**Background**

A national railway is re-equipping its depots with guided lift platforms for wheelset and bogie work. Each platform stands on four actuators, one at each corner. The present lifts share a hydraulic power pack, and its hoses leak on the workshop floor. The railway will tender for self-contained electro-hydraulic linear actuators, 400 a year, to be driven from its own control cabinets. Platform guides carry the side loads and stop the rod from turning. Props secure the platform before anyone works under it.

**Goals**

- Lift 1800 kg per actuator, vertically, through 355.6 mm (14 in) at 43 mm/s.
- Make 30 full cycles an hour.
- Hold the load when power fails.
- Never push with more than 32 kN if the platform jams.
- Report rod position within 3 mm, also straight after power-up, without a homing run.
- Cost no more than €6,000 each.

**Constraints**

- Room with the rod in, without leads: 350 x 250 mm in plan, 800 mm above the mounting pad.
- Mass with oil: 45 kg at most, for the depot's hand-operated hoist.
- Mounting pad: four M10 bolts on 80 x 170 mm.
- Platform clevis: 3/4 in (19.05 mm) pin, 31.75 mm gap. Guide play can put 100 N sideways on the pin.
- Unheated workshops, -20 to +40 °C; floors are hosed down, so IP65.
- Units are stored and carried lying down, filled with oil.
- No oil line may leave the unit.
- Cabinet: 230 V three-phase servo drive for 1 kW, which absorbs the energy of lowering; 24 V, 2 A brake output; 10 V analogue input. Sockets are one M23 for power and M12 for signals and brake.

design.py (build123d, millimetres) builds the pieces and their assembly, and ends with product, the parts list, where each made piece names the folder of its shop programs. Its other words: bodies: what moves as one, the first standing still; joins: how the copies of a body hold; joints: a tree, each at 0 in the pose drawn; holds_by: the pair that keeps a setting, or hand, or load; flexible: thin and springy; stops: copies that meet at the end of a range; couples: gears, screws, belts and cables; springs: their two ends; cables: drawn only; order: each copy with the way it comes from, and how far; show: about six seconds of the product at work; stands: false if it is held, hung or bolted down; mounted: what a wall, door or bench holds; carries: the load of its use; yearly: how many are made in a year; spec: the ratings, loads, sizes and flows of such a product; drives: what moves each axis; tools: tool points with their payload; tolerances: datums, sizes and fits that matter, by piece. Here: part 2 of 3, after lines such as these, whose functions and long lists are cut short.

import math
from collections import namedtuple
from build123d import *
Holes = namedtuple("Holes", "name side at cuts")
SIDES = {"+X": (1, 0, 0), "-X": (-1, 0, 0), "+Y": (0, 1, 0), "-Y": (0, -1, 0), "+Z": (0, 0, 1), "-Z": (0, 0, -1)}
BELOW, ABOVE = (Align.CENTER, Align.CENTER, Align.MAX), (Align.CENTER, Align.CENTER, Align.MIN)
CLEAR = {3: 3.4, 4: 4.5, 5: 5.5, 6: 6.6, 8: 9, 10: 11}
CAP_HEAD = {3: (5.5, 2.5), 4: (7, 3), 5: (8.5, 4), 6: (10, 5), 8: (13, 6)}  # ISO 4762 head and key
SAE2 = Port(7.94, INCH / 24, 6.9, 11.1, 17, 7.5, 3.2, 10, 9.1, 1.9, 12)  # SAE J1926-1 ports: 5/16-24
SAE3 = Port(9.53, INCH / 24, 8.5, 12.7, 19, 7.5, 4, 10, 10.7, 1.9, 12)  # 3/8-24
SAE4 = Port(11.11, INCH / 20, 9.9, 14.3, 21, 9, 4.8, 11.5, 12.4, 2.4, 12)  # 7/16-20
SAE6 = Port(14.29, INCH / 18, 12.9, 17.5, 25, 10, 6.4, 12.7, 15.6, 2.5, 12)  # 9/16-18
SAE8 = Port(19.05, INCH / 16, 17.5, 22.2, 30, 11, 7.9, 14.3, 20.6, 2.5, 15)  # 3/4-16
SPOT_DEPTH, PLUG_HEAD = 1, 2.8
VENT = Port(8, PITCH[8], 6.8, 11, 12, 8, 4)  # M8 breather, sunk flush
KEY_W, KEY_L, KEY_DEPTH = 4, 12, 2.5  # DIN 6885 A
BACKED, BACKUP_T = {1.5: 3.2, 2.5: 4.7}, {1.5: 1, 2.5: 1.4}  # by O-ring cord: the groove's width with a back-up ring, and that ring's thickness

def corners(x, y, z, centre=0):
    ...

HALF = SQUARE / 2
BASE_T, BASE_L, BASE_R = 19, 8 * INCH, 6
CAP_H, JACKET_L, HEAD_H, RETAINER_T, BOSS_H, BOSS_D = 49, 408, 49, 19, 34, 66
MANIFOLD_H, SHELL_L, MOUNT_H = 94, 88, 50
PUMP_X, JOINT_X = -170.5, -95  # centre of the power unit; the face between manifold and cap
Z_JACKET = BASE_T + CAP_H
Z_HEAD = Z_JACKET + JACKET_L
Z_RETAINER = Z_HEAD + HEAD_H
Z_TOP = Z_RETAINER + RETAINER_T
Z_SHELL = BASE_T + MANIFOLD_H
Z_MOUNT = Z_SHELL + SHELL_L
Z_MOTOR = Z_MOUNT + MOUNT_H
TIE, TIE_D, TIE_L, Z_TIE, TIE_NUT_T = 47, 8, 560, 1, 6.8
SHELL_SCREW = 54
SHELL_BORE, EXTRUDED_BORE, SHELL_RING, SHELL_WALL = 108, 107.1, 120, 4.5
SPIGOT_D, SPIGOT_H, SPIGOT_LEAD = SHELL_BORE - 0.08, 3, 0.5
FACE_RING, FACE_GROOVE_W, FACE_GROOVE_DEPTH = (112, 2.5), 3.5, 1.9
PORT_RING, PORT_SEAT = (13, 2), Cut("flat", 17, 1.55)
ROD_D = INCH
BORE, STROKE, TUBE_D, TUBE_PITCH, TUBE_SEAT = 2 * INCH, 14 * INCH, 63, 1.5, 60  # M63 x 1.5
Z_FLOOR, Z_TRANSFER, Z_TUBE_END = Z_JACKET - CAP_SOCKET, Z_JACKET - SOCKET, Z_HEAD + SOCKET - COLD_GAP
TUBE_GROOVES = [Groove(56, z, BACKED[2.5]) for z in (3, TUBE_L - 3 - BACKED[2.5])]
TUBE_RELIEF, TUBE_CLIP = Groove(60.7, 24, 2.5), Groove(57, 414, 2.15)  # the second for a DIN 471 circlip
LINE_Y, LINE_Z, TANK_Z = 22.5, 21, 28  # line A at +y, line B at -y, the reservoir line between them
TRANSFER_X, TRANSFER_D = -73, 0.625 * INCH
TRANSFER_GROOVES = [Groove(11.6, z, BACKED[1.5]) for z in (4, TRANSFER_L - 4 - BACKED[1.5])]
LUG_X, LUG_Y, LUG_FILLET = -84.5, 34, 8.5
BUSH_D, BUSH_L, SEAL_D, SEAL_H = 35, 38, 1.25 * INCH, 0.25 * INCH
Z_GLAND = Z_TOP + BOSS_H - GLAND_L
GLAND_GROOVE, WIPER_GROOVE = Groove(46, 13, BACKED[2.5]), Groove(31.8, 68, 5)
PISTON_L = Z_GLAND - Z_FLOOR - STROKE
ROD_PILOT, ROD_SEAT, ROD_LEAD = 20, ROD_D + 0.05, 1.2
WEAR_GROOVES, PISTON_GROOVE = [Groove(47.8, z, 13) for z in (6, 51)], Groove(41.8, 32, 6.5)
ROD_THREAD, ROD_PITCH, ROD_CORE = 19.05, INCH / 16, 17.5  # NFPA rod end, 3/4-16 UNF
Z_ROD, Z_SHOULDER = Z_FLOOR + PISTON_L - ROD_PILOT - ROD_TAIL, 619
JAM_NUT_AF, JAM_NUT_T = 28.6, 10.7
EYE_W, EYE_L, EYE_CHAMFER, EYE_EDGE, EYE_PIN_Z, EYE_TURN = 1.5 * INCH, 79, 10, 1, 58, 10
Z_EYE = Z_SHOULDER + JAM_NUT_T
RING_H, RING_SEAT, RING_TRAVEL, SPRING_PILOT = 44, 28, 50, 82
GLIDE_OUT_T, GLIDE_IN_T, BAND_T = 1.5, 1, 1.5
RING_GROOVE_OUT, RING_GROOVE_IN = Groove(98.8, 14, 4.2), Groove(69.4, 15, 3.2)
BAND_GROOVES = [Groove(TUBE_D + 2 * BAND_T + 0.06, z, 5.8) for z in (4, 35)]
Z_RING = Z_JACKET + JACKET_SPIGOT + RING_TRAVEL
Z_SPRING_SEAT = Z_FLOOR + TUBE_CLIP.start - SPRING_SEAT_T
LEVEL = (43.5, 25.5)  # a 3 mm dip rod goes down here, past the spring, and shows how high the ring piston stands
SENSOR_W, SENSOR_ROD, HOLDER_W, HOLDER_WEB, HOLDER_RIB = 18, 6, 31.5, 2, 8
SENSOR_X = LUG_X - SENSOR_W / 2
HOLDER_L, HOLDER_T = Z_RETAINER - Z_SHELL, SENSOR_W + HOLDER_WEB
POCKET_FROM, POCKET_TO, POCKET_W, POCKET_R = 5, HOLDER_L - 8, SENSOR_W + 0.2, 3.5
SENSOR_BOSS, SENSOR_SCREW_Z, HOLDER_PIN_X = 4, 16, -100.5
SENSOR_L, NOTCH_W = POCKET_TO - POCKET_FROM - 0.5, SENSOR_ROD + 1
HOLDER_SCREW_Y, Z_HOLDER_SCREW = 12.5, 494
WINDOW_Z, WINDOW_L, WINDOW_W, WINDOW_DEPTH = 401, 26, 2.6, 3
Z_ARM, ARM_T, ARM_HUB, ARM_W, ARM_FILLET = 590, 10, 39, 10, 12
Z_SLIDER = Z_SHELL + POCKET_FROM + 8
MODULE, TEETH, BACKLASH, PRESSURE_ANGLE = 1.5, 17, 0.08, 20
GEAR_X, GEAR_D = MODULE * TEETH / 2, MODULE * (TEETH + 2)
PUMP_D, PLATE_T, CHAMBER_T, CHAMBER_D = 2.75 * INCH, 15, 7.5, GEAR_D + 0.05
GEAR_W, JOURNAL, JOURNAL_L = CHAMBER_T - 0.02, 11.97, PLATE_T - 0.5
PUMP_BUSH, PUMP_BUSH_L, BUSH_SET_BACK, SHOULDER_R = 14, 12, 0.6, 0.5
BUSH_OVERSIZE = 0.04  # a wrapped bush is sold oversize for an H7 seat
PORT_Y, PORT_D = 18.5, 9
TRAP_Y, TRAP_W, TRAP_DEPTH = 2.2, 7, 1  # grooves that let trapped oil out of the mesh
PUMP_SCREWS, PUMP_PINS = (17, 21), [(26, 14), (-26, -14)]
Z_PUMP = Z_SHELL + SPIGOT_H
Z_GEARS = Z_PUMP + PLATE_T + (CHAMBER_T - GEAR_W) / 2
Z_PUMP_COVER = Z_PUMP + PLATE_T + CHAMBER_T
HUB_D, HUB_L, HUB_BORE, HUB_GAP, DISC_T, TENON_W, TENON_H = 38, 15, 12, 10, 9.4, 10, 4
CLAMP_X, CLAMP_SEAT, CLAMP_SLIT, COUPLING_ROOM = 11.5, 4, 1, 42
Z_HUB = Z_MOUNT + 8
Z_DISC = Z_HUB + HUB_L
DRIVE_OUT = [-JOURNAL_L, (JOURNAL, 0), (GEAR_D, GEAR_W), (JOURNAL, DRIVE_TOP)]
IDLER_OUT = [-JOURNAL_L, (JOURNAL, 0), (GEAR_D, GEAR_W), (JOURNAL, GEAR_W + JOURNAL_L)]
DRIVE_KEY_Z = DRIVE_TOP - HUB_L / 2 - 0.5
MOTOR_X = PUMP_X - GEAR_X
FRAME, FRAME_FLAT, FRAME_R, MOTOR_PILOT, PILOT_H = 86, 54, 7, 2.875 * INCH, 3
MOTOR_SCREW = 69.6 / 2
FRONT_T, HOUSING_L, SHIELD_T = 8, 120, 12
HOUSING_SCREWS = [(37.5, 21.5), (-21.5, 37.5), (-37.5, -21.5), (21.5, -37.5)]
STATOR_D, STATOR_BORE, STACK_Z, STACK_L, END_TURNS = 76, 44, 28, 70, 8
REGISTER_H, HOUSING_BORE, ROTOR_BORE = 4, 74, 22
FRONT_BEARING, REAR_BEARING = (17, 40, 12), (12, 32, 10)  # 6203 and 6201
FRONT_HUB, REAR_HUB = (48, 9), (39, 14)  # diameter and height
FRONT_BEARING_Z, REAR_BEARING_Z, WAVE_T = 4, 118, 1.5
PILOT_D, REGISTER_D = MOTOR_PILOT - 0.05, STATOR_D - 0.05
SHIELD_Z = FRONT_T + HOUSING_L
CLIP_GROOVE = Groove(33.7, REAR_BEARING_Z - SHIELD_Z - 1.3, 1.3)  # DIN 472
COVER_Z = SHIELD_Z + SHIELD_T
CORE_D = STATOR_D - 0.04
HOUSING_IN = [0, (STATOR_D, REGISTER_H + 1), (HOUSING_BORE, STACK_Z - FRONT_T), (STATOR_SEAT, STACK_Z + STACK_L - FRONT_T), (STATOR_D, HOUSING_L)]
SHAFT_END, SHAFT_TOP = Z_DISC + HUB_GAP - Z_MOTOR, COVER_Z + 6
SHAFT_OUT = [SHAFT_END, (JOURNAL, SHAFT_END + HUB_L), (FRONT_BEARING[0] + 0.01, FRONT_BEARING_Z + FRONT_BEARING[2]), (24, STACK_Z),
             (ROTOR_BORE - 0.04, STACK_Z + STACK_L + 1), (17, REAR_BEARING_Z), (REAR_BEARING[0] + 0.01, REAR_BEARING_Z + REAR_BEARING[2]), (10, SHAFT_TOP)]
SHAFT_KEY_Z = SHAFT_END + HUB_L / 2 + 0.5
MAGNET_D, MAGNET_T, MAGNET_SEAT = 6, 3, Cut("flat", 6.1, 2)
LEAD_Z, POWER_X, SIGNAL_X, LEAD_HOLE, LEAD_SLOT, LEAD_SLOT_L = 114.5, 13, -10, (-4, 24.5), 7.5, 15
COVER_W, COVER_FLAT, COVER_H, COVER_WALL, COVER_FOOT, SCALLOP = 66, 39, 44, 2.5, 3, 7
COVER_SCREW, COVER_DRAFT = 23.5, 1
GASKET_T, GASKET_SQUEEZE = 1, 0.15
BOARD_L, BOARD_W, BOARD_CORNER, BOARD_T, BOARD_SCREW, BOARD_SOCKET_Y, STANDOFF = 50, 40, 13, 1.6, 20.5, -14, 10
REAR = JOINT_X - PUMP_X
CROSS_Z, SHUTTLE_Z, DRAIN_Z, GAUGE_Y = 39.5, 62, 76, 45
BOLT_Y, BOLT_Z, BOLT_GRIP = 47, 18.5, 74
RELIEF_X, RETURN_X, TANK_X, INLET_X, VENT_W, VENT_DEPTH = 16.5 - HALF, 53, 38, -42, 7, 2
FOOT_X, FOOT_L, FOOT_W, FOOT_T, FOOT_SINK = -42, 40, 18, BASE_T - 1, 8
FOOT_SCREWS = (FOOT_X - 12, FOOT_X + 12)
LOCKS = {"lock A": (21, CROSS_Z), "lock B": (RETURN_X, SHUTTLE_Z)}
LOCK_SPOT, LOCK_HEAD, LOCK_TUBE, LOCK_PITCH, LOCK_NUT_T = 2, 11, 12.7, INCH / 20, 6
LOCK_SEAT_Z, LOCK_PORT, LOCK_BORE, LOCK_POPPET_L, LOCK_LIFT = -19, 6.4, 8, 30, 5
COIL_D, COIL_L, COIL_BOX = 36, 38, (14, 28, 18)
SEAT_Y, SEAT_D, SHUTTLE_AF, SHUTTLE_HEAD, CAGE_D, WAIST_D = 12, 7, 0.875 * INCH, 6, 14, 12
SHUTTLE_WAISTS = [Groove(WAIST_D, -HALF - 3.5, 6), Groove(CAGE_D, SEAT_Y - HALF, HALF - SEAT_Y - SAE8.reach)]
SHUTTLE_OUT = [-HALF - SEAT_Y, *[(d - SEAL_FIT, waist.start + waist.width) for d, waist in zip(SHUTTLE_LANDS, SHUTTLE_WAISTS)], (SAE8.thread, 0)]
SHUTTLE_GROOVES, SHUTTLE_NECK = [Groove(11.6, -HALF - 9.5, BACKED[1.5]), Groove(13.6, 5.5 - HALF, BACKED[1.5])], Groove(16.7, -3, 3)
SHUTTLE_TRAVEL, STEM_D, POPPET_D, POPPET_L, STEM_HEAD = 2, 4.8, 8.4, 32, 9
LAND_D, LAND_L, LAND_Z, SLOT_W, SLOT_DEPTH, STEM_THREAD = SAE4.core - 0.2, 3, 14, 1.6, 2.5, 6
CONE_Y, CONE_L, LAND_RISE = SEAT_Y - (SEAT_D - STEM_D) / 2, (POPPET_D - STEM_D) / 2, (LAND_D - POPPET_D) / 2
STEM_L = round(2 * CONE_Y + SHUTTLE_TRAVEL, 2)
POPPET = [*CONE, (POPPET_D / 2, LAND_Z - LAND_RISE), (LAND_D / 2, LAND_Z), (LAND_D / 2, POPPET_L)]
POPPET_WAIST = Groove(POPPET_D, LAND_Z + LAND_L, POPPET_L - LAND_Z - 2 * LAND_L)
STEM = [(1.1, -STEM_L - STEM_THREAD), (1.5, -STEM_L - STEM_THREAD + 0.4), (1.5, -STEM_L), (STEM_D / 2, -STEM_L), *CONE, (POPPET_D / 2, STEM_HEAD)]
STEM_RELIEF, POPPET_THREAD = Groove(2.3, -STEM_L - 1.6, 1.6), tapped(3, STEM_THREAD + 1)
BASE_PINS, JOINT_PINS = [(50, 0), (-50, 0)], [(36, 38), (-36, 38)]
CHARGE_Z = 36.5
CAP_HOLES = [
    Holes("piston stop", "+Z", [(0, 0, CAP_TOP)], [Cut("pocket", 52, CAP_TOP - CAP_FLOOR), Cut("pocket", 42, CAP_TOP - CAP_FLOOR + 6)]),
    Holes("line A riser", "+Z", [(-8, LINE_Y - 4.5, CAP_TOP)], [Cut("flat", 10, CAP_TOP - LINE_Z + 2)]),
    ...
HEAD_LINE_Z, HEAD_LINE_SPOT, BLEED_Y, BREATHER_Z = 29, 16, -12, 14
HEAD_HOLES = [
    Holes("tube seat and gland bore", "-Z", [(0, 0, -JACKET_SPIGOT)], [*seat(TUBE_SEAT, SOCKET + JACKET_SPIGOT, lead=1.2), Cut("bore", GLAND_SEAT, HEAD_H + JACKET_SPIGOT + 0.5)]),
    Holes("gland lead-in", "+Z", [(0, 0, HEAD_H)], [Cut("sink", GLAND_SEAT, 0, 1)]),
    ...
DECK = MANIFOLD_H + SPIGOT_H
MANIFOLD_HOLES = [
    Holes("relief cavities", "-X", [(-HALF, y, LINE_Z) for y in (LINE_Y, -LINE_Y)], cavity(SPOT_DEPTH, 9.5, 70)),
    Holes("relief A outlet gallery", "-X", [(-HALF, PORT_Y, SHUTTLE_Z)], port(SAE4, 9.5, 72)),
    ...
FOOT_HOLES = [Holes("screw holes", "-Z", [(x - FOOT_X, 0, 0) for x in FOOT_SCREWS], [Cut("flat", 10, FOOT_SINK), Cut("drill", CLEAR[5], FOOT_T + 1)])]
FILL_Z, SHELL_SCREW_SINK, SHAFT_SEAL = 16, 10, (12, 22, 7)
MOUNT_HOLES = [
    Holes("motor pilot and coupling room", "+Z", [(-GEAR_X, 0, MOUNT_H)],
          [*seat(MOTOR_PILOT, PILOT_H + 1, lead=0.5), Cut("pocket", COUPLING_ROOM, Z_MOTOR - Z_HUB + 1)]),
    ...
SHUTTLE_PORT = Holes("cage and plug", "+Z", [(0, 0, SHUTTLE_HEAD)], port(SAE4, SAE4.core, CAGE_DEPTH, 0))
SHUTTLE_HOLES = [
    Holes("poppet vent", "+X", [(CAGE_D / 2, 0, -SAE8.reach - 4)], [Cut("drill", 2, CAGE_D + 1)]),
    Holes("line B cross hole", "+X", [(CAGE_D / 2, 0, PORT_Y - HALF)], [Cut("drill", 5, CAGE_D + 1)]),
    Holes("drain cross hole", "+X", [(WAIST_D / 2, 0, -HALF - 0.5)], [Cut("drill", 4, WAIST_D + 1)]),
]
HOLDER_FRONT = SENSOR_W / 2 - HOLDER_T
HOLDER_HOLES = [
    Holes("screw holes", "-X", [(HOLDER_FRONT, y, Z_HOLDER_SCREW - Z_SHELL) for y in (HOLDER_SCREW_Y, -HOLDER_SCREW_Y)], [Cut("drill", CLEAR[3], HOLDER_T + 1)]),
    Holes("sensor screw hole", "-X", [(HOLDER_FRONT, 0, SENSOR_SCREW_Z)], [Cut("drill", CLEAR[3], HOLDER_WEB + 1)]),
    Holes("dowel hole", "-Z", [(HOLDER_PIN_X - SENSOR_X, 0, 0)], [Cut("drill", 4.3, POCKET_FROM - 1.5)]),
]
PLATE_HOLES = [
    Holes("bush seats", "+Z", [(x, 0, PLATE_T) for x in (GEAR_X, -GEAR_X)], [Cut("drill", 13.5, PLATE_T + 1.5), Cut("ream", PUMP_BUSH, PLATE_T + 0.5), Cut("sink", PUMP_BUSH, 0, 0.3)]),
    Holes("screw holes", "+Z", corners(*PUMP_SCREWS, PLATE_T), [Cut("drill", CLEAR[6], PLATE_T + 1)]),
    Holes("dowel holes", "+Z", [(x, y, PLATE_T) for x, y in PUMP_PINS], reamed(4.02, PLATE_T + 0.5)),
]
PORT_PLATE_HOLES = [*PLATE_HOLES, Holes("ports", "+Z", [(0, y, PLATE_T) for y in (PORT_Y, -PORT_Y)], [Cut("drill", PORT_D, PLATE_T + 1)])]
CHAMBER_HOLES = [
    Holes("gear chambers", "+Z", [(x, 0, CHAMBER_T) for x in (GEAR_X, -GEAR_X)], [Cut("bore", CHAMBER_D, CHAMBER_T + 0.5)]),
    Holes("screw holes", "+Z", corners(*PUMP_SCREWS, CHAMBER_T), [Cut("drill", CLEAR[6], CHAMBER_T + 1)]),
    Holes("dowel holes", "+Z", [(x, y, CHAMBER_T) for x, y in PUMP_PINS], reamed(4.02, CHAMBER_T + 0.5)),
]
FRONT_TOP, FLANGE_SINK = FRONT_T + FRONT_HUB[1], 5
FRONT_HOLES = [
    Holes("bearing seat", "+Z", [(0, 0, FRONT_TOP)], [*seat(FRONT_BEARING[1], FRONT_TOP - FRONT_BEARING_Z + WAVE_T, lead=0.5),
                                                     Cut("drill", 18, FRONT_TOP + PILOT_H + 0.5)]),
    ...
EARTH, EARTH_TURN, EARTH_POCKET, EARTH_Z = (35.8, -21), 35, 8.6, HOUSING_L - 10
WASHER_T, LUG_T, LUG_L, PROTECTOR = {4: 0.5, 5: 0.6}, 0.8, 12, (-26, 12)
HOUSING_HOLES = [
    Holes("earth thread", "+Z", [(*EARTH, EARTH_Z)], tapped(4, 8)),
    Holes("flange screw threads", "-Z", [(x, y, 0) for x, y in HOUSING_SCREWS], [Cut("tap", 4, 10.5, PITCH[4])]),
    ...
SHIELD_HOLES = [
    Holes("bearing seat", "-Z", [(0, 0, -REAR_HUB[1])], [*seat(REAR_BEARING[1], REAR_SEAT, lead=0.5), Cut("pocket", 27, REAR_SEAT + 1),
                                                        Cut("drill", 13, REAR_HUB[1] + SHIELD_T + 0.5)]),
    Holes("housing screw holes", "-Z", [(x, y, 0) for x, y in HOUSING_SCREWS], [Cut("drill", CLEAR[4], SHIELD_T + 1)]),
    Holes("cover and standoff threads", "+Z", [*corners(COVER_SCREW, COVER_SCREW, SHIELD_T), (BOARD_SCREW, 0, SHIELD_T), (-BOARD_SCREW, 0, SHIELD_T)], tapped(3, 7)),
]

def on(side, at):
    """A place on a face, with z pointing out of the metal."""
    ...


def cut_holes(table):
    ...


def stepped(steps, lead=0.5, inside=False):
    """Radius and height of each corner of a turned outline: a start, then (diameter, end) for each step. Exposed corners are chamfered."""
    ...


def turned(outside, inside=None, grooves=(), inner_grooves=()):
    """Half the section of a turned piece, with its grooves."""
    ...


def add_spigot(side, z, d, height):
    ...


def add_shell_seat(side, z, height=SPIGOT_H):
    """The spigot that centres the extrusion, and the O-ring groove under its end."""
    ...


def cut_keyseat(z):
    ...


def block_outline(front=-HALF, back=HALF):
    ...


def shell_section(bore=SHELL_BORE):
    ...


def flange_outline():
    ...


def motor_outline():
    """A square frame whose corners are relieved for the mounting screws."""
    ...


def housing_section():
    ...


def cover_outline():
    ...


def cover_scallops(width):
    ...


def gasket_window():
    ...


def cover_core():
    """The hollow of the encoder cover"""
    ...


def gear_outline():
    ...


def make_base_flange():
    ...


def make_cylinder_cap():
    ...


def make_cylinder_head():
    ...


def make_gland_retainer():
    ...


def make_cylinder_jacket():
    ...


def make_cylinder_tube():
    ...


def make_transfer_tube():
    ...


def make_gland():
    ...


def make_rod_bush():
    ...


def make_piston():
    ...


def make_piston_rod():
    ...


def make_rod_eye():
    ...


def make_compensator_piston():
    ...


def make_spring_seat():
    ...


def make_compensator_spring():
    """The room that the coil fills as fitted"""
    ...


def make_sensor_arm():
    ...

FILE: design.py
def make_sensor_holder():
    with BuildPart() as part:
        with Locations((HOLDER_FRONT, 0, HOLDER_L)):
            Box(HOLDER_RIB, HOLDER_W, HOLDER_L, align=(Align.MIN, Align.CENTER, Align.MAX))
            Box(HOLDER_T, HOLDER_W, HEAD_H, align=(Align.MIN, Align.CENTER, Align.MAX))
        with BuildSketch(Plane.YZ.offset(-SENSOR_W / 2)), Locations((0, (POCKET_FROM + POCKET_TO) / 2)):
            RectangleRounded(POCKET_W, POCKET_TO - POCKET_FROM, POCKET_R)
        extrude(amount=SENSOR_W, mode=Mode.SUBTRACT)
        with Locations((-NOTCH_W / 2, 0, POCKET_TO)):
            Box(SENSOR_W, NOTCH_W, HOLDER_L - POCKET_TO, align=(Align.MIN, Align.CENTER, Align.MIN), mode=Mode.SUBTRACT)
        with BuildSketch(Plane.YZ.offset(HOLDER_FRONT)), Locations((0, WINDOW_Z)):
            SlotOverall(WINDOW_L, WINDOW_W)
        extrude(amount=WINDOW_DEPTH, mode=Mode.SUBTRACT)
        cut_holes(HOLDER_HOLES)
    return part.part


# ---------------------------------------------------------------- power unit
def make_manifold():
    with BuildPart() as part:
        extrude(block_outline(back=REAR), MANIFOLD_H)
        add_shell_seat("+Z", MANIFOLD_H)
        with BuildSketch(Plane.XY.offset(DECK)):  # vents the ends of the gear shafts
            SlotCenterToCenter(2 * TANK_X, VENT_W)
        extrude(amount=-VENT_DEPTH, mode=Mode.SUBTRACT)
        cut_holes(MANIFOLD_HOLES)
    return part.part


def make_manifold_foot():
    with BuildPart() as part:
        Box(FOOT_L, FOOT_W, FOOT_T, align=ABOVE)
        chamfer(part.edges().group_by(Axis.Z)[0], 1)
        cut_holes(FOOT_HOLES)
    return part.part


def cut_driver_slot(z):
    with Locations((0, 0, z)):
        Box(SLOT_W, 2 * LAND_D, SLOT_DEPTH, align=BELOW, mode=Mode.SUBTRACT)


def make_shuttle_body():
    with BuildPart() as part:
        revolve(turned(stepped(SHUTTLE_OUT), grooves=[*SHUTTLE_GROOVES, *SHUTTLE_WAISTS, SHUTTLE_NECK]))
        extrude(hexagon(SHUTTLE_AF, 0), SHUTTLE_HEAD)
        Hole(SEAT_D / 2)
        cut_holes([SHUTTLE_PORT, *SHUTTLE_HOLES])
    return part.part


def make_shuttle_stem():
    with BuildPart() as part:
        revolve(turned(STEM, grooves=[STEM_RELIEF]))
        cut_driver_slot(STEM_HEAD)
    return part.part


def make_shuttle_poppet():
    with BuildPart() as part:
        revolve(turned(POPPET, grooves=[POPPET_WAIST]))
        cut_holes([Holes("stem thread", "-Z", [(0, 0, 0)], POPPET_THREAD)])
        cut_driver_slot(POPPET_L)
    return part.part


def make_pump_port_plate():
    with BuildPart() as part:
        Cylinder(PUMP_D / 2, PLATE_T, align=ABOVE)
        with BuildSketch(Plane.XY.offset(PLATE_T)), PolarLocations((TRAP_Y + TRAP_W / 2 + PORT_Y) / 2, 2, 90):
            SlotCenterToCenter(PORT_Y - TRAP_Y - TRAP_W / 2, TRAP_W)
        extrude(amount=-TRAP_DEPTH, mode=Mode.SUBTRACT)
        cut_holes(PORT_PLATE_HOLES)
    return part.part


def make_pump_gear_plate():
    with BuildPart() as part:
        with BuildSketch():
            Circle(PUMP_D / 2)
            SlotCenterToCenter(2 * PORT_Y, PORT_D, rotation=90, mode=Mode.SUBTRACT)
        extrude(amount=CHAMBER_T)
        cut_holes(CHAMBER_HOLES)
    return part.part


def make_pump_cover_plate():
    with BuildPart() as part:
        Cylinder(PUMP_D / 2, PLATE_T, align=ABOVE)
        cut_holes(PLATE_HOLES)
    return part.part


def shoulders(gear):
    return gear.edges().filter_by(GeomType.CIRCLE).filter_by(lambda edge: edge.radius < JOURNAL / 2 + 1).filter_by_position(Axis.Z, -1, GEAR_W + 1)


def make_drive_gear():
    with BuildPart() as part:
        revolve(turned(stepped([DRIVE_OUT[0], DRIVE_OUT[-1]])))
        extrude(gear_outline(), GEAR_W)
        fillet(shoulders(part), SHOULDER_R)
        cut_keyseat(DRIVE_KEY_Z)
    return part.part


def make_idler_gear():
    with BuildPart() as part:
        revolve(turned(stepped([IDLER_OUT[0], IDLER_OUT[-1]])))
        extrude(gear_outline(), GEAR_W)
        fillet(shoulders(part), SHOULDER_R)
    return part.part


def make_reservoir_shell():
    with BuildPart() as part:
        extrude(shell_section(), SHELL_L)
    return part.part


def make_motor_mount():
    with BuildPart() as part:
        extrude(block_outline(), MOUNT_H)
        add_shell_seat("-Z", 0)
        cut_holes(MOUNT_HOLES)
    return part.part


# ---------------------------------------------------------------- servo motor
def make_motor_flange():
    with BuildPart() as part:
        extrude(flange_outline(), FRONT_T)
        add_spigot("-Z", 0, PILOT_D, PILOT_H)
        add_spigot("+Z", FRONT_T, REGISTER_D, REGISTER_H)
        add_spigot("+Z", FRONT_T, *FRONT_HUB)
        cut_holes(FRONT_HOLES)
    return part.part


def make_motor_housing():
    with BuildPart() as part:
        extrude(housing_section(), HOUSING_L)
        revolve(turned(stepped(HOUSING_IN, 0.3, True)), mode=Mode.SUBTRACT)
        with BuildSketch(Plane.XY.offset(EARTH_Z)), Locations(Pos(*EARTH) * Rot(0, 0, EARTH_TURN) * Pos(0, LUG_L / 2)):
            SlotCenterToCenter(LUG_L, EARTH_POCKET, rotation=90)
        extrude(amount=HOUSING_L - EARTH_Z, mode=Mode.SUBTRACT)
        cut_holes(HOUSING_HOLES)
    return part.part


def make_motor_shield():
    with BuildPart() as part:
        extrude(motor_outline(), SHIELD_T)
        add_spigot("-Z", 0, REGISTER_D, REGISTER_H)
        add_spigot("-Z", 0, *REAR_HUB)
        cut_holes(SHIELD_HOLES)
        with BuildSketch(Plane.XY.offset(SHIELD_T)), Locations(LEAD_HOLE):  # passes the encoder lead with its plug on
            SlotCenterToCenter(LEAD_SLOT_L, LEAD_SLOT)
        extrude(amount=-SHIELD_T - REGISTER_H, mode=Mode.SUBTRACT)
        with Locations((0, 0, CLIP_GROOVE.start)):
            Cylinder(CLIP_GROOVE.d / 2, CLIP_GROOVE.width, align=ABOVE, mode=Mode.SUBTRACT)
    return part.part


def make_motor_shaft():
    with BuildPart() as part:
        revolve(turned(stepped(SHAFT_OUT)))
        cut_keyseat(SHAFT_KEY_Z)
        cut_holes([Holes("magnet seat", "+Z", [(0, 0, SHAFT_TOP)], [MAGNET_SEAT])])
    return part.part


def make_encoder_cover():
    with BuildPart() as part:
        extrude(cover_outline(), COVER_H, taper=COVER_DRAFT)
        fillet(part.edges().group_by(Axis.Z)[-1], 2)
        extrude(Pos(0, 0, COVER_FOOT) * cover_scallops(SCALLOP), COVER_H, taper=-COVER_DRAFT, mode=Mode.SUBTRACT)
        fillet([e for e in part.edges().filter_by_position(Axis.Z, COVER_FOOT - 0.1, COVER_FOOT + 0.1) if e.is_interior], 0.65)
        add(cover_core(), mode=Mode.SUBTRACT)
        with Locations(*corners(COVER_SCREW, COVER_SCREW, COVER_FOOT)):
            Hole(CLEAR[3] / 2 + 0.1)
    return part.part


def make_cover_gasket():
    with BuildPart() as part:
        with BuildSketch():
            add(cover_outline())
            add(gasket_window(), mode=Mode.SUBTRACT)
            with GridLocations(2 * COVER_SCREW, 2 * COVER_SCREW, 2, 2):
                Circle(CLEAR[3] / 2, mode=Mode.SUBTRACT)
        extrude(amount=GASKET_T)
    return part.part


def make_encoder_board():
    with BuildPart() as part:
        with BuildSketch() as outline:
            Rectangle(BOARD_L, BOARD_W)
            chamfer(outline.vertices(), BOARD_CORNER)
            with GridLocations(2 * BOARD_SCREW, 0, 2, 1):
                Circle(1.6, mode=Mode.SUBTRACT)
        extrude(amount=BOARD_T)
    return part.part


# ---------------------------------------------------------------- bought parts
def make_ring(bore, outside, height):
    with BuildPart() as part:
        Cylinder(outside / 2, height, align=ABOVE)
        Hole(bore / 2)
    return part.part


def make_o_ring(bore, cord):
    with BuildPart() as part:
        Torus((bore + cord) / 2, cord / 2)
    return part.part


def make_pin(d, length):
    with BuildPart() as part:
        revolve(turned(stepped([0, (d, length)], min(d, length) / 10)))
    return part.part


def hexagon(flats, z):
    with BuildSketch(Plane.XY.offset(z), mode=Mode.PRIVATE) as outline:
        RegularPolygon(flats / 2, 6, major_radius=False)
    return outline.sketch


def make_hexagon(flats, height, z=0):
    with BuildPart() as part:
        extrude(hexagon(flats, z), height)
        r, rise = flats / 2 - 0.01, flats * 0.07
        revolve(turned([(r, z), (1.2 * r, z + rise), (1.2 * r, z + height - rise), (r, z + height)]), mode=Mode.INTERSECT)
    return part.part


def shank(d, length):
    tip = min(0.12 * d, 0.6)
    return [(d / 2 - tip, -length), (d / 2, tip - length), (d / 2, 0)]


def make_cap_screw(d, length):
    head, key = CAP_HEAD[d]
    with BuildPart() as part:
        revolve(turned([*shank(d, length), (head / 2, 0), (head / 2, 0.9 * d), (head / 2 - 0.09 * d, d)]))
        extrude(hexagon(key, d), -0.55 * d, mode=Mode.SUBTRACT)
    return part.part


def make_button_screw(d, length):
    with BuildPart() as part:
        with BuildSketch(Plane.XZ):
            with BuildLine():
                edge = Polyline((0.39 * d, 0.55 * d), (0, 0.55 * d), (0, -length), *shank(d, length), (0.95 * d, 0), (0.95 * d, 0.08 * d))
                RadiusArc(edge @ 0, edge @ 1, d)
            make_face()
        revolve()
        extrude(hexagon(0.63 * d, 0.55 * d), -0.33 * d, mode=Mode.SUBTRACT)
    return part.part


def make_set_screw(d, length):
    with BuildPart() as part:
        revolve(turned(shank(d, length)))
        extrude(hexagon(d / 2, 0), -0.39 * length, mode=Mode.SUBTRACT)
    return part.part


def make_tie_rod():
    with BuildPart() as part:
        revolve(turned(shank(TIE_D, TIE_L)))
    return part.part


def make_nut(d, flats, height, collar=0):
    with BuildPart() as part:
        add(make_hexagon(flats, height))
        if collar:
            with Locations((0, 0, height)):
                Cone(0.47 * flats, 0.4 * flats, collar, align=ABOVE)
        Hole(d / 2)
    return part.part


def make_port_plug(size):
    """A port plug comes with an O-ring in a neck under its head; neither is drawn"""
    with BuildPart() as part:
        r = size.head / 2
        revolve(turned([*shank(size.thread, size.reach), (r, 0), (r, PLUG_HEAD - 0.6), (r - 0.6, PLUG_HEAD)]))
        extrude(hexagon(size.key, PLUG_HEAD), -size.key, mode=Mode.SUBTRACT)
    return part.part


def cartridge(*head):
    """The outside of a size 08 cartridge. It comes with its seals, which are not drawn"""
    return stepped([-29, (12.66, -18), (14, -SAE8.reach), (SAE8.thread, 0), *head], 0.4)


def make_relief_valve():
    with BuildPart() as part:
        revolve(turned(cartridge((22, 6)), [(4, -29), (4, -22), (0, -22), (0, 6)]))
        add(make_hexagon(SAE8.head, 10, 6))
    return part.part


def make_lock_valve():
    top, pole = LOCK_HEAD + COIL_L + LOCK_NUT_T + 1, LOCK_SEAT_Z + LOCK_POPPET_L + LOCK_LIFT
    with BuildPart() as part:
        revolve(turned(cartridge((22, 3), (LOCK_TUBE, top))))
        add(make_hexagon(SAE8.head, LOCK_HEAD - 3, 3))
        revolve(turned(stepped([-29, (LOCK_PORT, LOCK_SEAT_Z), (LOCK_BORE, pole)], 0)), mode=Mode.SUBTRACT)
        with Locations(on("+X", (0, 0, LOCK_SEAT_Z + 3.5))):
            Cylinder(3, SAE8.core, mode=Mode.SUBTRACT)
    return part.part


def make_lock_poppet():
    """Its pilot stage and closing spring are inside the bought valve"""
    r = (LOCK_BORE - 0.04) / 2
    with BuildPart() as part:
        revolve(turned([(LOCK_PORT / 2 - 0.5, -0.5), (r, r - LOCK_PORT / 2), (r, LOCK_POPPET_L)]))
    return part.part


def make_lock_coil():
    with BuildPart() as part:
        Cylinder(COIL_D / 2, COIL_L, align=ABOVE)
        with Locations((0, 0, COIL_L / 2)):
            Box(*COIL_BOX, align=(Align.CENTER, Align.MIN, Align.CENTER))
        Hole(LOCK_TUBE / 2 + 0.1)
    return part.part


def make_charging_valve():
    """Drawn shut, with its cap on"""
    with BuildPart() as part:
        revolve(turned(stepped([-SAE4.reach, (SAE4.thread, 0), (14, 13), (19, 33)])))
        add(make_hexagon(17, 8))
    return part.part


def make_lip_seal(shaft, outside, height, squeeze):
    """A U-section whose lips point down and are drawn free."""
    a, b = shaft / 2, outside / 2
    with BuildPart() as part:
        revolve(turned([(b, 0), (b, height)], [(b - 1.2, 0), ((a + b) / 2, height / 2), (a + 1, 0), (a - squeeze, 0), (a - squeeze, 1), (a + 0.1, height / 2), (a + 0.1, height)]))
    return part.part


def make_piston_seal():
    with BuildPart() as part:
        revolve(turned(stepped([0, (BORE + 1.2, 6)], 1.5), stepped([0, (PISTON_GROOVE.d, 6)], 1.5, True)))
    return part.part


def make_split_ring(bore, outside, height, gap):
    with BuildPart() as part:
        add(make_ring(bore, outside, height))
        Box(outside, gap, height, align=(Align.MIN, Align.CENTER, Align.MIN), mode=Mode.SUBTRACT)
    return part.part


def make_backup_ring(groove, cord):
    """Its scarf cut is drawn square"""
    return make_split_ring(groove.d, groove.d + 1.6 * cord, BACKUP_T[cord], 0.5)


def make_bearing_ring(size, inner):
    bore, outside, width = size
    wall = 0.32 * (outside - bore)
    return make_ring(bore, bore + wall, width) if inner else make_ring(bore + wall + 0.2, outside, width)


def make_key():
    with BuildPart() as part:
        with BuildSketch(Plane.XZ):
            SlotOverall(KEY_L, KEY_W, rotation=90)
        extrude(amount=-KEY_W)
    return part.part


def make_coupling_hub():
    with BuildPart() as part:
        Cylinder(HUB_D / 2, HUB_L + TENON_H, align=ABOVE)
        with Locations((0, 0, HUB_L)), PolarLocations(TENON_W / 2, 2, 90):
            Box(HUB_D, HUB_D, TENON_H, align=(Align.MIN, Align.CENTER, Align.MIN), mode=Mode.SUBTRACT)
        Hole(HUB_BORE / 2)
        Box(KEY_W + 0.03, HUB_BORE / 2 + 1.8, HUB_L, align=(Align.CENTER, Align.MIN, Align.MIN), mode=Mode.SUBTRACT)
        Box(HUB_D, CLAMP_SLIT, HUB_L + TENON_H, align=(Align.MIN, Align.CENTER, Align.MIN), mode=Mode.SUBTRACT)
        with Locations(on("+Y", (CLAMP_X, CLAMP_SEAT, HUB_L / 2))):
            Cylinder(3.75, HUB_D / 2, align=ABOVE, mode=Mode.SUBTRACT)
            Cylinder(CLEAR[4] / 2, CLAMP_SEAT, align=BELOW, mode=Mode.SUBTRACT)
            Cylinder(2, HUB_D, align=BELOW, mode=Mode.SUBTRACT)
    return part.part


def make_coupling_disc():
    with BuildPart() as part:
        Cylinder(HUB_D / 2, DISC_T, align=ABOVE)
        Box(HUB_D, TENON_W, TENON_H, align=ABOVE, mode=Mode.SUBTRACT)
        with Locations((0, 0, DISC_T)):
            Box(TENON_W, HUB_D, TENON_H, align=BELOW, mode=Mode.SUBTRACT)
    return part.part


def make_stator():
    with BuildPart() as part:
        ends = STACK_L + END_TURNS
        revolve(turned(stepped([-END_TURNS, (STATOR_D - 6, 0), (CORE_D, STACK_L), (STATOR_D - 6, ends)], 0.2),
                       stepped([-END_TURNS, (STATOR_BORE + 3, 0), (STATOR_BORE, STACK_L), (STATOR_BORE + 3, ends)], 0.2, True)))
    return part.part


def make_ring_terminal():
    with BuildPart() as part:
        with BuildSketch():
            Circle(4)
            Rectangle(3.4, LUG_L, align=(Align.CENTER, Align.MIN))
            Circle(2.15, mode=Mode.SUBTRACT)
        extrude(amount=LUG_T)
        with Locations(on("+Y", (0, LUG_L, 1.9))):
            Cylinder(1.8, 5, align=BELOW)
    return part.part


def make_standoff():
    with BuildPart() as part:
        extrude(hexagon(5.5, 0), STANDOFF)
        revolve(turned(shank(3, 6)))
        with Locations((0, 0, STANDOFF)):
            Hole(1.5, 7)
    return part.part


def make_cable_gland(d, flats, height):
    with BuildPart() as part:
        r, neck = 0.555 * flats, 0.4 * flats
        revolve(turned([(d / 2, -8), (d / 2, 0), (neck, 0.1), (neck, 5.5), (r, 5.5), (r, height - 6), (neck, height)]))
        extrude(hexagon(flats, 0), 3.5)
        Hole(0.275 * d)
    return part.part


def make_lead_plug(d, length):
    with BuildPart() as part:
        revolve(turned(stepped([0, (0.6 * d, 0.2 * length), (d, 0.65 * length), (0.85 * d, 0.7 * length), (d, length)], 1)))
        with Locations((0, 0, length)):
            Hole(0.38 * d, 0.2 * length)
            with Locations((0.38 * d, 0, 0)):  # the key
                Box(2, 2, 0.2 * length, align=BELOW)
    return part.part


def make_sensor_body():
    with BuildPart() as part:
        with BuildSketch(Plane.XY.offset(SENSOR_BOSS)):
            RectangleRounded(SENSOR_W, SENSOR_W, 1)
        extrude(amount=SENSOR_L - 2 * SENSOR_BOSS)
        Cylinder(5, SENSOR_L, align=ABOVE)
        with Locations((0, 0, SENSOR_L)):
            Hole(SENSOR_ROD / 2 + 0.05, SENSOR_L - 5)
        with Locations(on("-X", (-SENSOR_W / 2, 0, SENSOR_SCREW_Z - POCKET_FROM))):
            Hole(1.5, 5)
    return part.part


def make_sensor_slider():
    with BuildPart() as part:
        revolve(turned(stepped([0, (SENSOR_ROD, Z_ARM - Z_SLIDER), (4, Z_ARM - Z_SLIDER + ARM_T + 5)], 0.2)))
    return part.part


# ---------------------------------------------------------------- places
AT_CAP, AT_HEAD = Location((0, 0, BASE_T)), Location((0, 0, Z_HEAD))
AT_MANIFOLD, AT_MOUNT = Location((PUMP_X, 0, BASE_T)), Location((PUMP_X, 0, Z_MOUNT))
AT_MOTOR = Location((MOTOR_X, 0, Z_MOTOR))
AT_ROTOR = AT_MOTOR * Rot(0, 0, 90)
AT_SHUTTLE = AT_MANIFOLD * on("+Y", (0, HALF, SHUTTLE_Z))
AT_LOCKS = [AT_MANIFOLD * Location((x, HALF - LOCK_SPOT, z), (-90, 0, 0)) for x, z in LOCKS.values()]
BLOCKS = {"cap": (AT_CAP, CAP_HOLES), "head": (AT_HEAD, HEAD_HOLES), "manifold": (AT_MANIFOLD, MANIFOLD_HOLES), "mount": (AT_MOUNT, MOUNT_HOLES),
          "shuttle": (AT_SHUTTLE, [SHUTTLE_PORT])}
VALVE_PORTS = ("relief cavities", "shuttle cavity", "lock A cavity", "lock B cavity", "charging valve port")
PLUGS = {"Port plug SAE 2": SAE2, "Port plug SAE 3": SAE3, "Port plug SAE 4": SAE4, "Port plug SAE 6": SAE6, "Fill plug SAE 8": SAE8}
Z_BOARD = Z_MOTOR + COVER_Z + STANDOFF
Z_COVER = Z_MOTOR + COVER_Z + GASKET_T - GASKET_SQUEEZE
Z_LEADS, Z_WINDING = Z_MOTOR + LEAD_Z, Z_MOTOR + STACK_Z + STACK_L + END_TURNS
POWER_PLUG, SIGNAL_PLUG = (26, 62), (15, 45)  # M23 and M12 round plugs
PLUG_Y = 250
POWER_END, ENCODER_END, SENSOR_END = (-20, PLUG_Y, POWER_PLUG[0] / 2), (-20, PLUG_Y + 30, SIGNAL_PLUG[0] / 2), (-20, PLUG_Y - 30, SIGNAL_PLUG[0] / 2)
LOCK_END = (-20, PLUG_Y - 60, SIGNAL_PLUG[0] / 2)


def ports(size):
    """Block, side and place of each plugged port of a size."""
    return [(block, holes.side, origin * on(holes.side, at) * Pos(0, 0, -cut.depth)) for block, (origin, table) in BLOCKS.items()
            for holes in table if holes.name not in VALVE_PORTS for cut in holes.cuts if cut.kind == "cone" and cut.d == size.seal for at in holes.at]


def middle(groove):
    return groove.start + groove.width / 2


def backed_rings(grooves, cord):
    """Heights of the O-ring and of its back-up ring in each groove. The oil presses on the first from below, on the second from above."""
    t = BACKUP_T[cord]
    return [(middle(g) + t / 2, g.start) if k else (middle(g) - t / 2, g.start + g.width - t) for k, g in enumerate(grooves)]


if __name__ == "__main__":
    face_ring, port_ring = make_o_ring(*FACE_RING), make_o_ring(*PORT_RING)
    tube_ring, transfer_ring = make_o_ring(TUBE_GROOVES[0].d, 2.5), make_o_ring(11.5, 1.5)
    tube_backup, transfer_backup = make_backup_ring(TUBE_GROOVES[0], 2.5), make_backup_ring(TRANSFER_GROOVES[0], 1.5)
    tube_seals, transfer_seals, shuttle_seals = backed_rings(TUBE_GROOVES, 2.5), backed_rings(TRANSFER_GROOVES, 1.5), backed_rings(SHUTTLE_GROOVES, 1.5)
    gland_seal = backed_rings([GLAND_GROOVE], 2.5)[0]
    guide_band = make_split_ring(BAND_GROOVES[0].d - 2 * BAND_T, BAND_GROOVES[0].d, 5.6, 2)
    lock_valve, lock_poppet, lock_coil, coil_nut = make_lock_valve(), make_lock_poppet(), make_lock_coil(), make_nut(LOCK_TUBE, 19, LOCK_NUT_T)
    earth_washer, motor_washer = make_ring(4.3, 8, WASHER_T[4]), make_ring(5.3, 10, WASHER_T[5])
    block_dowel, pump_dowel = make_pin(6, 16), make_pin(4, 45)
    tie_rod, tie_washer, tie_nut = make_tie_rod(), make_ring(8.4, 16, 1.6), make_nut(TIE_D, 13, TIE_NUT_T, 2.4)
    wear_ring, pump_bush = make_split_ring(WEAR_GROOVES[0].d, BORE - 0.06, 12.7, 2), make_ring(HUB_BORE, PUMP_BUSH + BUSH_OVERSIZE, PUMP_BUSH_L)
    plug = {size: make_port_plug(size) for size in PLUGS.values()}
    relief_valve, hub, key, standoff = make_relief_valve(), make_coupling_hub(), make_key(), make_standoff()
    manifold_bolt, pump_screw, shell_screw = make_cap_screw(8, 90), make_cap_screw(6, 50), make_cap_screw(6, 140)
    motor_screw, shield_screw, flange_screw, cover_screw = make_cap_screw(5, 20), make_cap_screw(4, 20), make_cap_screw(4, 12), make_cap_screw(3, 10)
    holder_screw, small_screw, breather = make_button_screw(3, 25), make_button_screw(3, 6), make_port_plug(VENT)
    rod_set_screw, signal_plug = make_set_screw(5, 6), make_lead_plug(*SIGNAL_PLUG)
    hubs = [Location((MOTOR_X, 0, Z_HUB)), AT_ROTOR * Location((0, 0, SHAFT_END + HUB_L), (0, 180, 0))]
    keyseats = [Location((MOTOR_X, 0, Z_GEARS + DRIVE_KEY_Z)), AT_ROTOR * Pos(0, 0, SHAFT_KEY_Z)]
    earth_point = AT_MOTOR * Location((*EARTH, FRONT_T + EARTH_Z), (0, 0, EARTH_TURN))
    key_floor = HUB_BORE / 2 - KEY_DEPTH

    bush_levels = (Z_PUMP + PLATE_T - PUMP_BUSH_L - BUSH_SET_BACK, Z_PUMP_COVER + BUSH_SET_BACK)

    assembly = Compound(children=[
        Location((0, 0, 0)) * make_base_flange(),  # Base flange-1
        AT_CAP * make_cylinder_cap(),  # Cylinder cap-1
        *[Location((x, y, BASE_T - 8)) * block_dowel for x, y in BASE_PINS],  # Block dowel
        *[on("+X", (JOINT_X - 8, y, BASE_T + z)) * block_dowel for y, z in JOINT_PINS],  # Block dowel
        Location((0, 0, Z_JACKET)) * make_cylinder_jacket(),  # Cylinder jacket-1
        Location((0, 0, Z_FLOOR)) * make_cylinder_tube(),  # Cylinder tube-1
        *[Location((0, 0, Z_FLOOR + z)) * tube_ring for z, _ in tube_seals],  # Tube O-ring
        *[Location((0, 0, Z_FLOOR + z)) * tube_backup for _, z in tube_seals],  # Tube back-up ring
        Location((TRANSFER_X, -LINE_Y, Z_TRANSFER)) * make_transfer_tube(),  # Transfer tube-1
        *[Location((TRANSFER_X, -LINE_Y, Z_TRANSFER + z)) * transfer_ring for z, _ in transfer_seals],  # Transfer O-ring
        *[Location((TRANSFER_X, -LINE_Y, Z_TRANSFER + z)) * transfer_backup for _, z in transfer_seals],  # Transfer back-up ring
        AT_CAP * on("+Y", (0, HALF - SPOT_DEPTH, CHARGE_Z)) * make_charging_valve(),  # Charging valve-1
        *[Location((x, 0, z + way * FACE_GROOVE_DEPTH / 2)) * face_ring for x, z, way in ((0, Z_JACKET, -1), (0, Z_HEAD, 1), (PUMP_X, Z_SHELL, -1), (PUMP_X, Z_MOUNT, 1))],  # Shell O-ring
        AT_HEAD * make_cylinder_head(),  # Cylinder head-1
        on("+X", (LUG_X, 0, Z_HEAD + HEAD_LINE_Z)) * make_pin(8.55, 5.5),  # Expander plug-1
        *[place * Pos(0, 0, -PLUG_HEAD) * breather for place in (on("+X", (HALF, 0, Z_HEAD + BREATHER_Z)), on("+Y", (MOTOR_X + CLAMP_X, HALF, Z_HUB + HUB_L / 2)))],  # Breather
        Location((TRANSFER_X, BLEED_Y, Z_RETAINER)) * make_ring(4.1, 7, 1),  # Bleed seal-1
        Location((TRANSFER_X, BLEED_Y, Z_RETAINER + 1)) * make_cap_screw(4, 8),  # Bleed screw-1
        Location((0, 0, Z_GLAND)) * make_gland(),  # Gland-1
        Location((0, 0, Z_GLAND)) * make_rod_bush(),  # Rod bush-1
        Location((0, 0, Z_GLAND + gland_seal[0])) * make_o_ring(GLAND_GROOVE.d, 2.5),  # Gland O-ring-1
        Location((0, 0, Z_GLAND + gland_seal[1])) * make_backup_ring(GLAND_GROOVE, 2.5),  # Gland back-up ring-1
        Location((0, 0, Z_GLAND + BUSH_L + 0.65)) * make_lip_seal(ROD_D, SEAL_D, SEAL_H, 0.5),  # Rod seal-1
        on("-Z", (0, 0, Z_GLAND + WIPER_GROOVE.start + 4.8)) * make_lip_seal(ROD_D, WIPER_GROOVE.d, 4.8, 0.4),  # Rod wiper-1
        Location((0, 0, Z_RETAINER)) * make_gland_retainer(),  # Gland retainer-1
        Location((*LEVEL, Z_TOP)) * make_ring(4.1, 7, 1),  # Level seal-1
        Location((*LEVEL, Z_TOP + 1)) * make_cap_screw(4, 8),  # Level screw-1
        *[Location(at) * tie_rod for at in corners(TIE, TIE, Z_TIE + TIE_L)],  # Tie rod
        *[Location(at) * tie_washer for at in corners(TIE, TIE, Z_TOP)],  # Tie rod washer
        *[Location(at) * tie_nut for at in corners(TIE, TIE, Z_TOP + 1.6)],  # Tie rod nut
        Location((0, 0, Z_FLOOR)) * make_piston(),  # Piston-1
        Location((0, 0, Z_FLOOR + PISTON_GROOVE.start + 0.25)) * make_piston_seal(),  # Piston seal-1
        *[Location((0, 0, Z_FLOOR + g.start + 0.15)) * wear_ring for g in WEAR_GROOVES],  # Wear ring
        Location((0, 0, Z_ROD)) * make_piston_rod(),  # Piston rod-1
        *[on("+X", (ROD_D / 2 + 6, 0, z)) * rod_set_screw for z in (Z_FLOOR + PISTON_L - ROD_PILOT / 2, Z_ARM + ARM_T / 2)],  # Rod set screw
        Location((0, 0, Z_SHOULDER), (0, 0, EYE_TURN)) * make_nut(ROD_THREAD, JAM_NUT_AF, JAM_NUT_T),  # Jam nut-1
        Location((0, 0, Z_EYE), (0, 0, EYE_TURN)) * make_rod_eye(),  # Rod eye-1
        Location((0, 0, Z_RING)) * make_compensator_piston(),  # Compensator piston-1
        Location((0, 0, Z_RING + middle(RING_GROOVE_OUT))) * make_o_ring(RING_GROOVE_OUT.d, 3.5),  # Compensator outer O-ring-1
        Location((0, 0, Z_RING + RING_GROOVE_OUT.start + 0.05)) * make_ring(SHELL_BORE - 2 * GLIDE_OUT_T, SHELL_BORE, RING_GROOVE_OUT.width - 0.1),  # Outer glide ring-1
        Location((0, 0, Z_RING + middle(RING_GROOVE_IN))) * make_o_ring(TUBE_D + 2 * GLIDE_IN_T, 2.5),  # Compensator inner O-ring-1
        Location((0, 0, Z_RING + RING_GROOVE_IN.start + 0.05)) * make_ring(TUBE_D, TUBE_D + 2 * GLIDE_IN_T, RING_GROOVE_IN.width - 0.1),  # Inner glide ring-1
        *[Location((0, 0, Z_RING + g.start + 0.1)) * guide_band for g in BAND_GROOVES],  # Guide band
        Location((0, 0, Z_RING + RING_SEAT)) * make_compensator_spring(),  # Compensator spring-1
        Location((0, 0, Z_SPRING_SEAT)) * make_spring_seat(),  # Spring seat-1
        Location((0, 0, Z_FLOOR + TUBE_CLIP.start)) * make_split_ring(TUBE_CLIP.d, 68.6, 2, 6),  # Tube circlip-1
        Location((0, 0, Z_ARM)) * make_sensor_arm(),  # Sensor arm-1
        Location((SENSOR_X, 0, Z_SHELL)) * make_sensor_holder(),  # Sensor holder-1
        Location((SENSOR_X, 0, Z_SHELL + POCKET_FROM)) * make_sensor_body(),  # Position sensor-1
        Location((SENSOR_X, 0, Z_SLIDER)) * make_sensor_slider(),  # Sensor slider-1
        Location((SENSOR_X, 0, Z_ARM + ARM_T)) * make_nut(4, 7, 3.2),  # Slider nut-1
        Location((HOLDER_PIN_X, 0, Z_SHELL - 5)) * make_pin(4, 8),  # Holder dowel-1
        *[on("-X", (LUG_X - HOLDER_T, y, Z_HOLDER_SCREW)) * holder_screw for y in (HOLDER_SCREW_Y, -HOLDER_SCREW_Y)],  # Holder screw
        on("-X", (LUG_X - HOLDER_T, 0, Z_SHELL + SENSOR_SCREW_Z)) * small_screw,  # Sensor screw-1
        AT_MANIFOLD * make_manifold(),  # Manifold-1
        Location((PUMP_X + FOOT_X, 0, BASE_T - FOOT_T)) * make_manifold_foot(),  # Manifold foot-1
        *[on("-Z", (PUMP_X + x, 0, BASE_T - FOOT_T + FOOT_SINK)) * motor_screw for x in FOOT_SCREWS],  # Foot screw
        *[on("-X", (JOINT_X - BOLT_GRIP, y, BASE_T + BOLT_Z)) * manifold_bolt for y in (BOLT_Y, -BOLT_Y)],  # Manifold bolt
        *[on("+X", (JOINT_X + PORT_SEAT.depth / 2, y, BASE_T + z)) * port_ring for y, z in ((LINE_Y, LINE_Z), (-LINE_Y, LINE_Z), (0, TANK_Z))],  # Port O-ring
        *[Location((PUMP_X, y, Z_PUMP - PORT_SEAT.depth / 2)) * port_ring for y in (PORT_Y, -PORT_Y)],  # Port O-ring
        *[on("-X", (PUMP_X - HALF + SPOT_DEPTH, y, BASE_T + LINE_Z)) * relief_valve for y in (LINE_Y, -LINE_Y)],  # Relief valve
        *[place * lock_valve for place in AT_LOCKS],  # Lock valve
        *[place * Pos(0, 0, LOCK_SEAT_Z) * lock_poppet for place in AT_LOCKS],  # Lock poppet
        *[place * Pos(0, 0, LOCK_HEAD) * lock_coil for place in AT_LOCKS],  # Lock coil
        *[place * Pos(0, 0, LOCK_HEAD + COIL_L) * coil_nut for place in AT_LOCKS],  # Coil nut
        *[place * plug[SAE2] for _, _, place in ports(SAE2)],  # Port plug SAE 2
        *[place * plug[SAE3] for _, _, place in ports(SAE3)],  # Port plug SAE 3
        *[place * plug[SAE4] for _, _, place in ports(SAE4)],  # Port plug SAE 4
        *[place * plug[SAE6] for _, _, place in ports(SAE6)],  # Port plug SAE 6
        *[place * plug[SAE8] for _, _, place in ports(SAE8)],  # Fill plug SAE 8
        AT_SHUTTLE * make_shuttle_body(),  # Shuttle body-1
        AT_SHUTTLE * Pos(0, 0, shuttle_seals[0][0]) * transfer_ring,  # Shuttle nose O-ring-1
        AT_SHUTTLE * Pos(0, 0, shuttle_seals[0][1]) * transfer_backup,  # Shuttle nose back-up ring-1
        AT_SHUTTLE * Pos(0, 0, shuttle_seals[1][0]) * make_o_ring(13.5, 1.5),  # Shuttle cage O-ring-1
        AT_SHUTTLE * Pos(0, 0, shuttle_seals[1][1]) * make_backup_ring(SHUTTLE_GROOVES[1], 1.5),  # Shuttle cage back-up ring-1
        AT_SHUTTLE * Pos(0, 0, -SAE8.seal_depth / 2) * make_o_ring(SHUTTLE_NECK.d, 2.2),  # Shuttle head O-ring-1
        on("-Y", (PUMP_X, -CONE_Y, BASE_T + SHUTTLE_Z)) * make_shuttle_stem(),  # Shuttle stem-1
        on("+Y", (PUMP_X, STEM_L - CONE_Y, BASE_T + SHUTTLE_Z)) * make_shuttle_poppet(),  # Shuttle poppet-1
        Location((PUMP_X, 0, Z_PUMP)) * make_pump_port_plate(),  # Pump port plate-1
        Location((PUMP_X, 0, Z_PUMP + PLATE_T)) * make_pump_gear_plate(),  # Pump gear plate-1
        Location((PUMP_X, 0, Z_PUMP_COVER)) * make_pump_cover_plate(),  # Pump cover plate-1
        *[Location((PUMP_X + x, 0, z)) * pump_bush for z in bush_levels for x in (-GEAR_X, GEAR_X)],  # Pump bush
        *[Location((PUMP_X + x, y, Z_PUMP - 8)) * pump_dowel for x, y in PUMP_PINS],  # Pump dowel
        *[Location(at) * pump_screw for at in corners(*PUMP_SCREWS, Z_PUMP_COVER + PLATE_T, PUMP_X)],  # Pump screw
        Location((MOTOR_X, 0, Z_GEARS)) * make_drive_gear(),  # Drive gear-1
        Location((PUMP_X + GEAR_X, 0, Z_GEARS)) * make_idler_gear(),  # Idler gear-1
        Location((PUMP_X, 0, Z_SHELL)) * make_reservoir_shell(),  # Reservoir shell-1
        AT_MOUNT * make_motor_mount(),  # Motor mount-1
        Location((MOTOR_X, 0, Z_MOUNT - SPIGOT_H)) * make_lip_seal(*SHAFT_SEAL, 0.4),  # Shaft seal-1
        *[Location(at) * shell_screw for at in corners(SHELL_SCREW, SHELL_SCREW, Z_MOTOR - SHELL_SCREW_SINK, PUMP_X)],  # Reservoir screw
        *[place * hub for place in hubs],  # Coupling hub
        *[place * on("+Y", (CLAMP_X, CLAMP_SEAT, HUB_L / 2)) * flange_screw for place in hubs],  # Hub clamp screw
        *[place * Pos(0, key_floor, 0) * key for place in keyseats],  # Shaft key
        Location((MOTOR_X, 0, Z_DISC + (HUB_GAP - DISC_T) / 2)) * make_coupling_disc(),  # Coupling disc-1
        AT_MOTOR * make_motor_flange(),  # Motor flange-1
        *[Location(at) * motor_washer for at in corners(MOTOR_SCREW, MOTOR_SCREW, Z_MOTOR + FRONT_T, MOTOR_X)],  # Motor lock washer
        *[Location(at) * motor_screw for at in corners(MOTOR_SCREW, MOTOR_SCREW, Z_MOTOR + FRONT_T + WASHER_T[5], MOTOR_X)],  # Motor screw
        AT_MOTOR * Pos(0, 0, FRONT_T) * make_motor_housing(),  # Motor housing-1
        AT_MOTOR * Pos(0, 0, SHIELD_Z) * make_motor_shield(),  # Motor shield-1
        *[AT_MOTOR * Pos(x, y, COVER_Z + WASHER_T[4]) * shield_screw for x, y in HOUSING_SCREWS],  # Shield screw
        *[AT_MOTOR * on("-Z", (x, y, FLANGE_SINK - WASHER_T[4])) * flange_screw for x, y in HOUSING_SCREWS],  # Flange screw
        AT_MOTOR * Pos(0, 0, STACK_Z) * make_stator(),  # Motor stator-1
        AT_ROTOR * Pos(0, 0, STACK_Z) * make_ring(ROTOR_BORE, STATOR_BORE - 1, STACK_L),  # Motor rotor-1
        AT_ROTOR * make_motor_shaft(),  # Motor shaft-1
        AT_MOTOR * Pos(0, 0, FRONT_BEARING_Z) * make_bearing_ring(FRONT_BEARING, True),  # Front bearing inner-1
        AT_MOTOR * Pos(0, 0, FRONT_BEARING_Z) * make_bearing_ring(FRONT_BEARING, False),  # Front bearing outer-1
        AT_MOTOR * Pos(0, 0, REAR_BEARING_Z) * make_bearing_ring(REAR_BEARING, True),  # Rear bearing inner-1
        AT_MOTOR * Pos(0, 0, REAR_BEARING_Z) * make_bearing_ring(REAR_BEARING, False),  # Rear bearing outer-1
        AT_MOTOR * Pos(0, 0, FRONT_BEARING_Z - WAVE_T) * make_ring(33, FRONT_BEARING[1] - 0.5, WAVE_T),  # Wave washer-1
        AT_MOTOR * Pos(0, 0, REAR_BEARING_Z - 1.25) * make_split_ring(27.4, CLIP_GROOVE.d - 0.04, 1.2, 9),  # Bearing circlip-1
        *[place * earth_washer for place in (earth_point, *[AT_MOTOR * Pos(x, y, z) for z in (FLANGE_SINK - WASHER_T[4], COVER_Z) for x, y in HOUSING_SCREWS])],  # Earth lock washer
        earth_point * Pos(0, 0, WASHER_T[4]) * make_ring_terminal(),  # Earth lug-1
        earth_point * Pos(0, 0, WASHER_T[4] + LUG_T) * make_cap_screw(4, 8),  # Earth screw-1
        Location((MOTOR_X + PROTECTOR[0], PROTECTOR[1], Z_WINDING)) * make_pin(8, 4),  # Thermal protector-1
        AT_ROTOR * Pos(0, 0, SHAFT_TOP - MAGNET_SEAT.depth) * make_pin(MAGNET_D, MAGNET_T),  # Encoder magnet-1
        *[AT_MOTOR * Pos(x, 0, COVER_Z) * standoff for x in (BOARD_SCREW, -BOARD_SCREW)],  # Standoff
        Location((MOTOR_X, 0, Z_BOARD)) * make_encoder_board(),  # Encoder board-1
        *[Location((MOTOR_X + x, 0, Z_BOARD + BOARD_T)) * small_screw for x in (BOARD_SCREW, -BOARD_SCREW)],  # Board screw
        AT_MOTOR * Pos(0, 0, COVER_Z) * make_cover_gasket(),  # Cover gasket-1
        Location((MOTOR_X, 0, Z_COVER)) * make_encoder_cover(),  # Encoder cover-1
        *[Location(at) * cover_screw for at in corners(COVER_SCREW, COVER_SCREW, Z_COVER + COVER_FOOT, MOTOR_X)],  # Cover screw
        on("+Y", (MOTOR_X + POWER_X, FRAME / 2, Z_LEADS)) * make_cable_gland(16, 19, 25),  # Power cable gland-1
        on("+Y", (MOTOR_X + SIGNAL_X, FRAME / 2, Z_LEADS)) * make_cable_gland(12, 15, 22),  # Signal cable gland-1
        on("+X", POWER_END) * make_lead_plug(*POWER_PLUG),  # Power plug-1
        on("+X", ENCODER_END) * signal_plug,  # Encoder plug-1
        on("+X", SENSOR_END) * signal_plug,  # Sensor plug-1
        on("+X", LOCK_END) * signal_plug,  # Lock plug-1
    ])


# ---------------------------------------------------------------- product
def made(name, material, finish, **more):
    return {name: {"folder": name.lower().replace(" ", "_"), "material": material, "finish": finish, **more}}


def thread(male, d, pitch, start, end):
    return {"male": male, "d": d, "pitch": round(pitch, 4), "from": list(start), "to": list(end)}


def axial(male, d, pitch, start, end):
    return thread(male, d, pitch, (0, 0, start), (0, 0, end))


def copies(name, last, first=1):
    return [f"{name}-{k}" for k in range(first, last + 1)]


def put(names, side="+Z", travel=40):
    return {"put": [names] if isinstance(names, str) else names, "from": list(SIDES[side]), "travel": travel}


def group(name, first, *steps):
    return {"group": name, "steps": [{"put": [first]}, *steps]}


def plugging(block):
    """One step for the port plugs on each side of a block."""
    plugs = [(f"{name}-{k}", side) for name, size in PLUGS.items() for k, (where, side, _) in enumerate(ports(size), 1) if where == block]
    return [put([name for name, s in plugs if s == side], side, 50) for side in SIDES if any(s == side for _, s in plugs)]


def held(datums, *features):
    return {"general": "ISO 2768-mK", "datums": [list(at) for at in datums], "features": list(features)}


def fit(at, size, position, ra=0.8):
    return {"at": list(at), "size": size, "position": position, "ra": ra}


def sealed(d, z, size, ra=0.8):
    return {"at": [d / 2, 0, z], "size": size, "ra": ra}


def level(at, band):
    return {"at": list(at), "place": band}


def lead(d, finish, *points):
    return {"d": d, "finish": finish, "through": [["frame", list(at), list(SIDES.get(way, way))] for at, way in points]}


ALU, BLUE, BLACK = "aluminium 6061-T6", "#0b6c9c anodised aluminium", "#1b1b1d anodised aluminium"
YELLOW_ZINC = "#c9b47a zinc steel"
MOTOR_RPM, MOTOR_RATED, MOTOR_PEAK, RELIEF_BAR, TANK_BAR = 3000, 3.2, 9.5, 138, 1.5
PISTON_AREA = math.pi * BORE ** 2 / 4
DISPLACEMENT = 2 * math.pi * MODULE ** 2 * TEETH * CHAMBER_T  # mm3 a turn
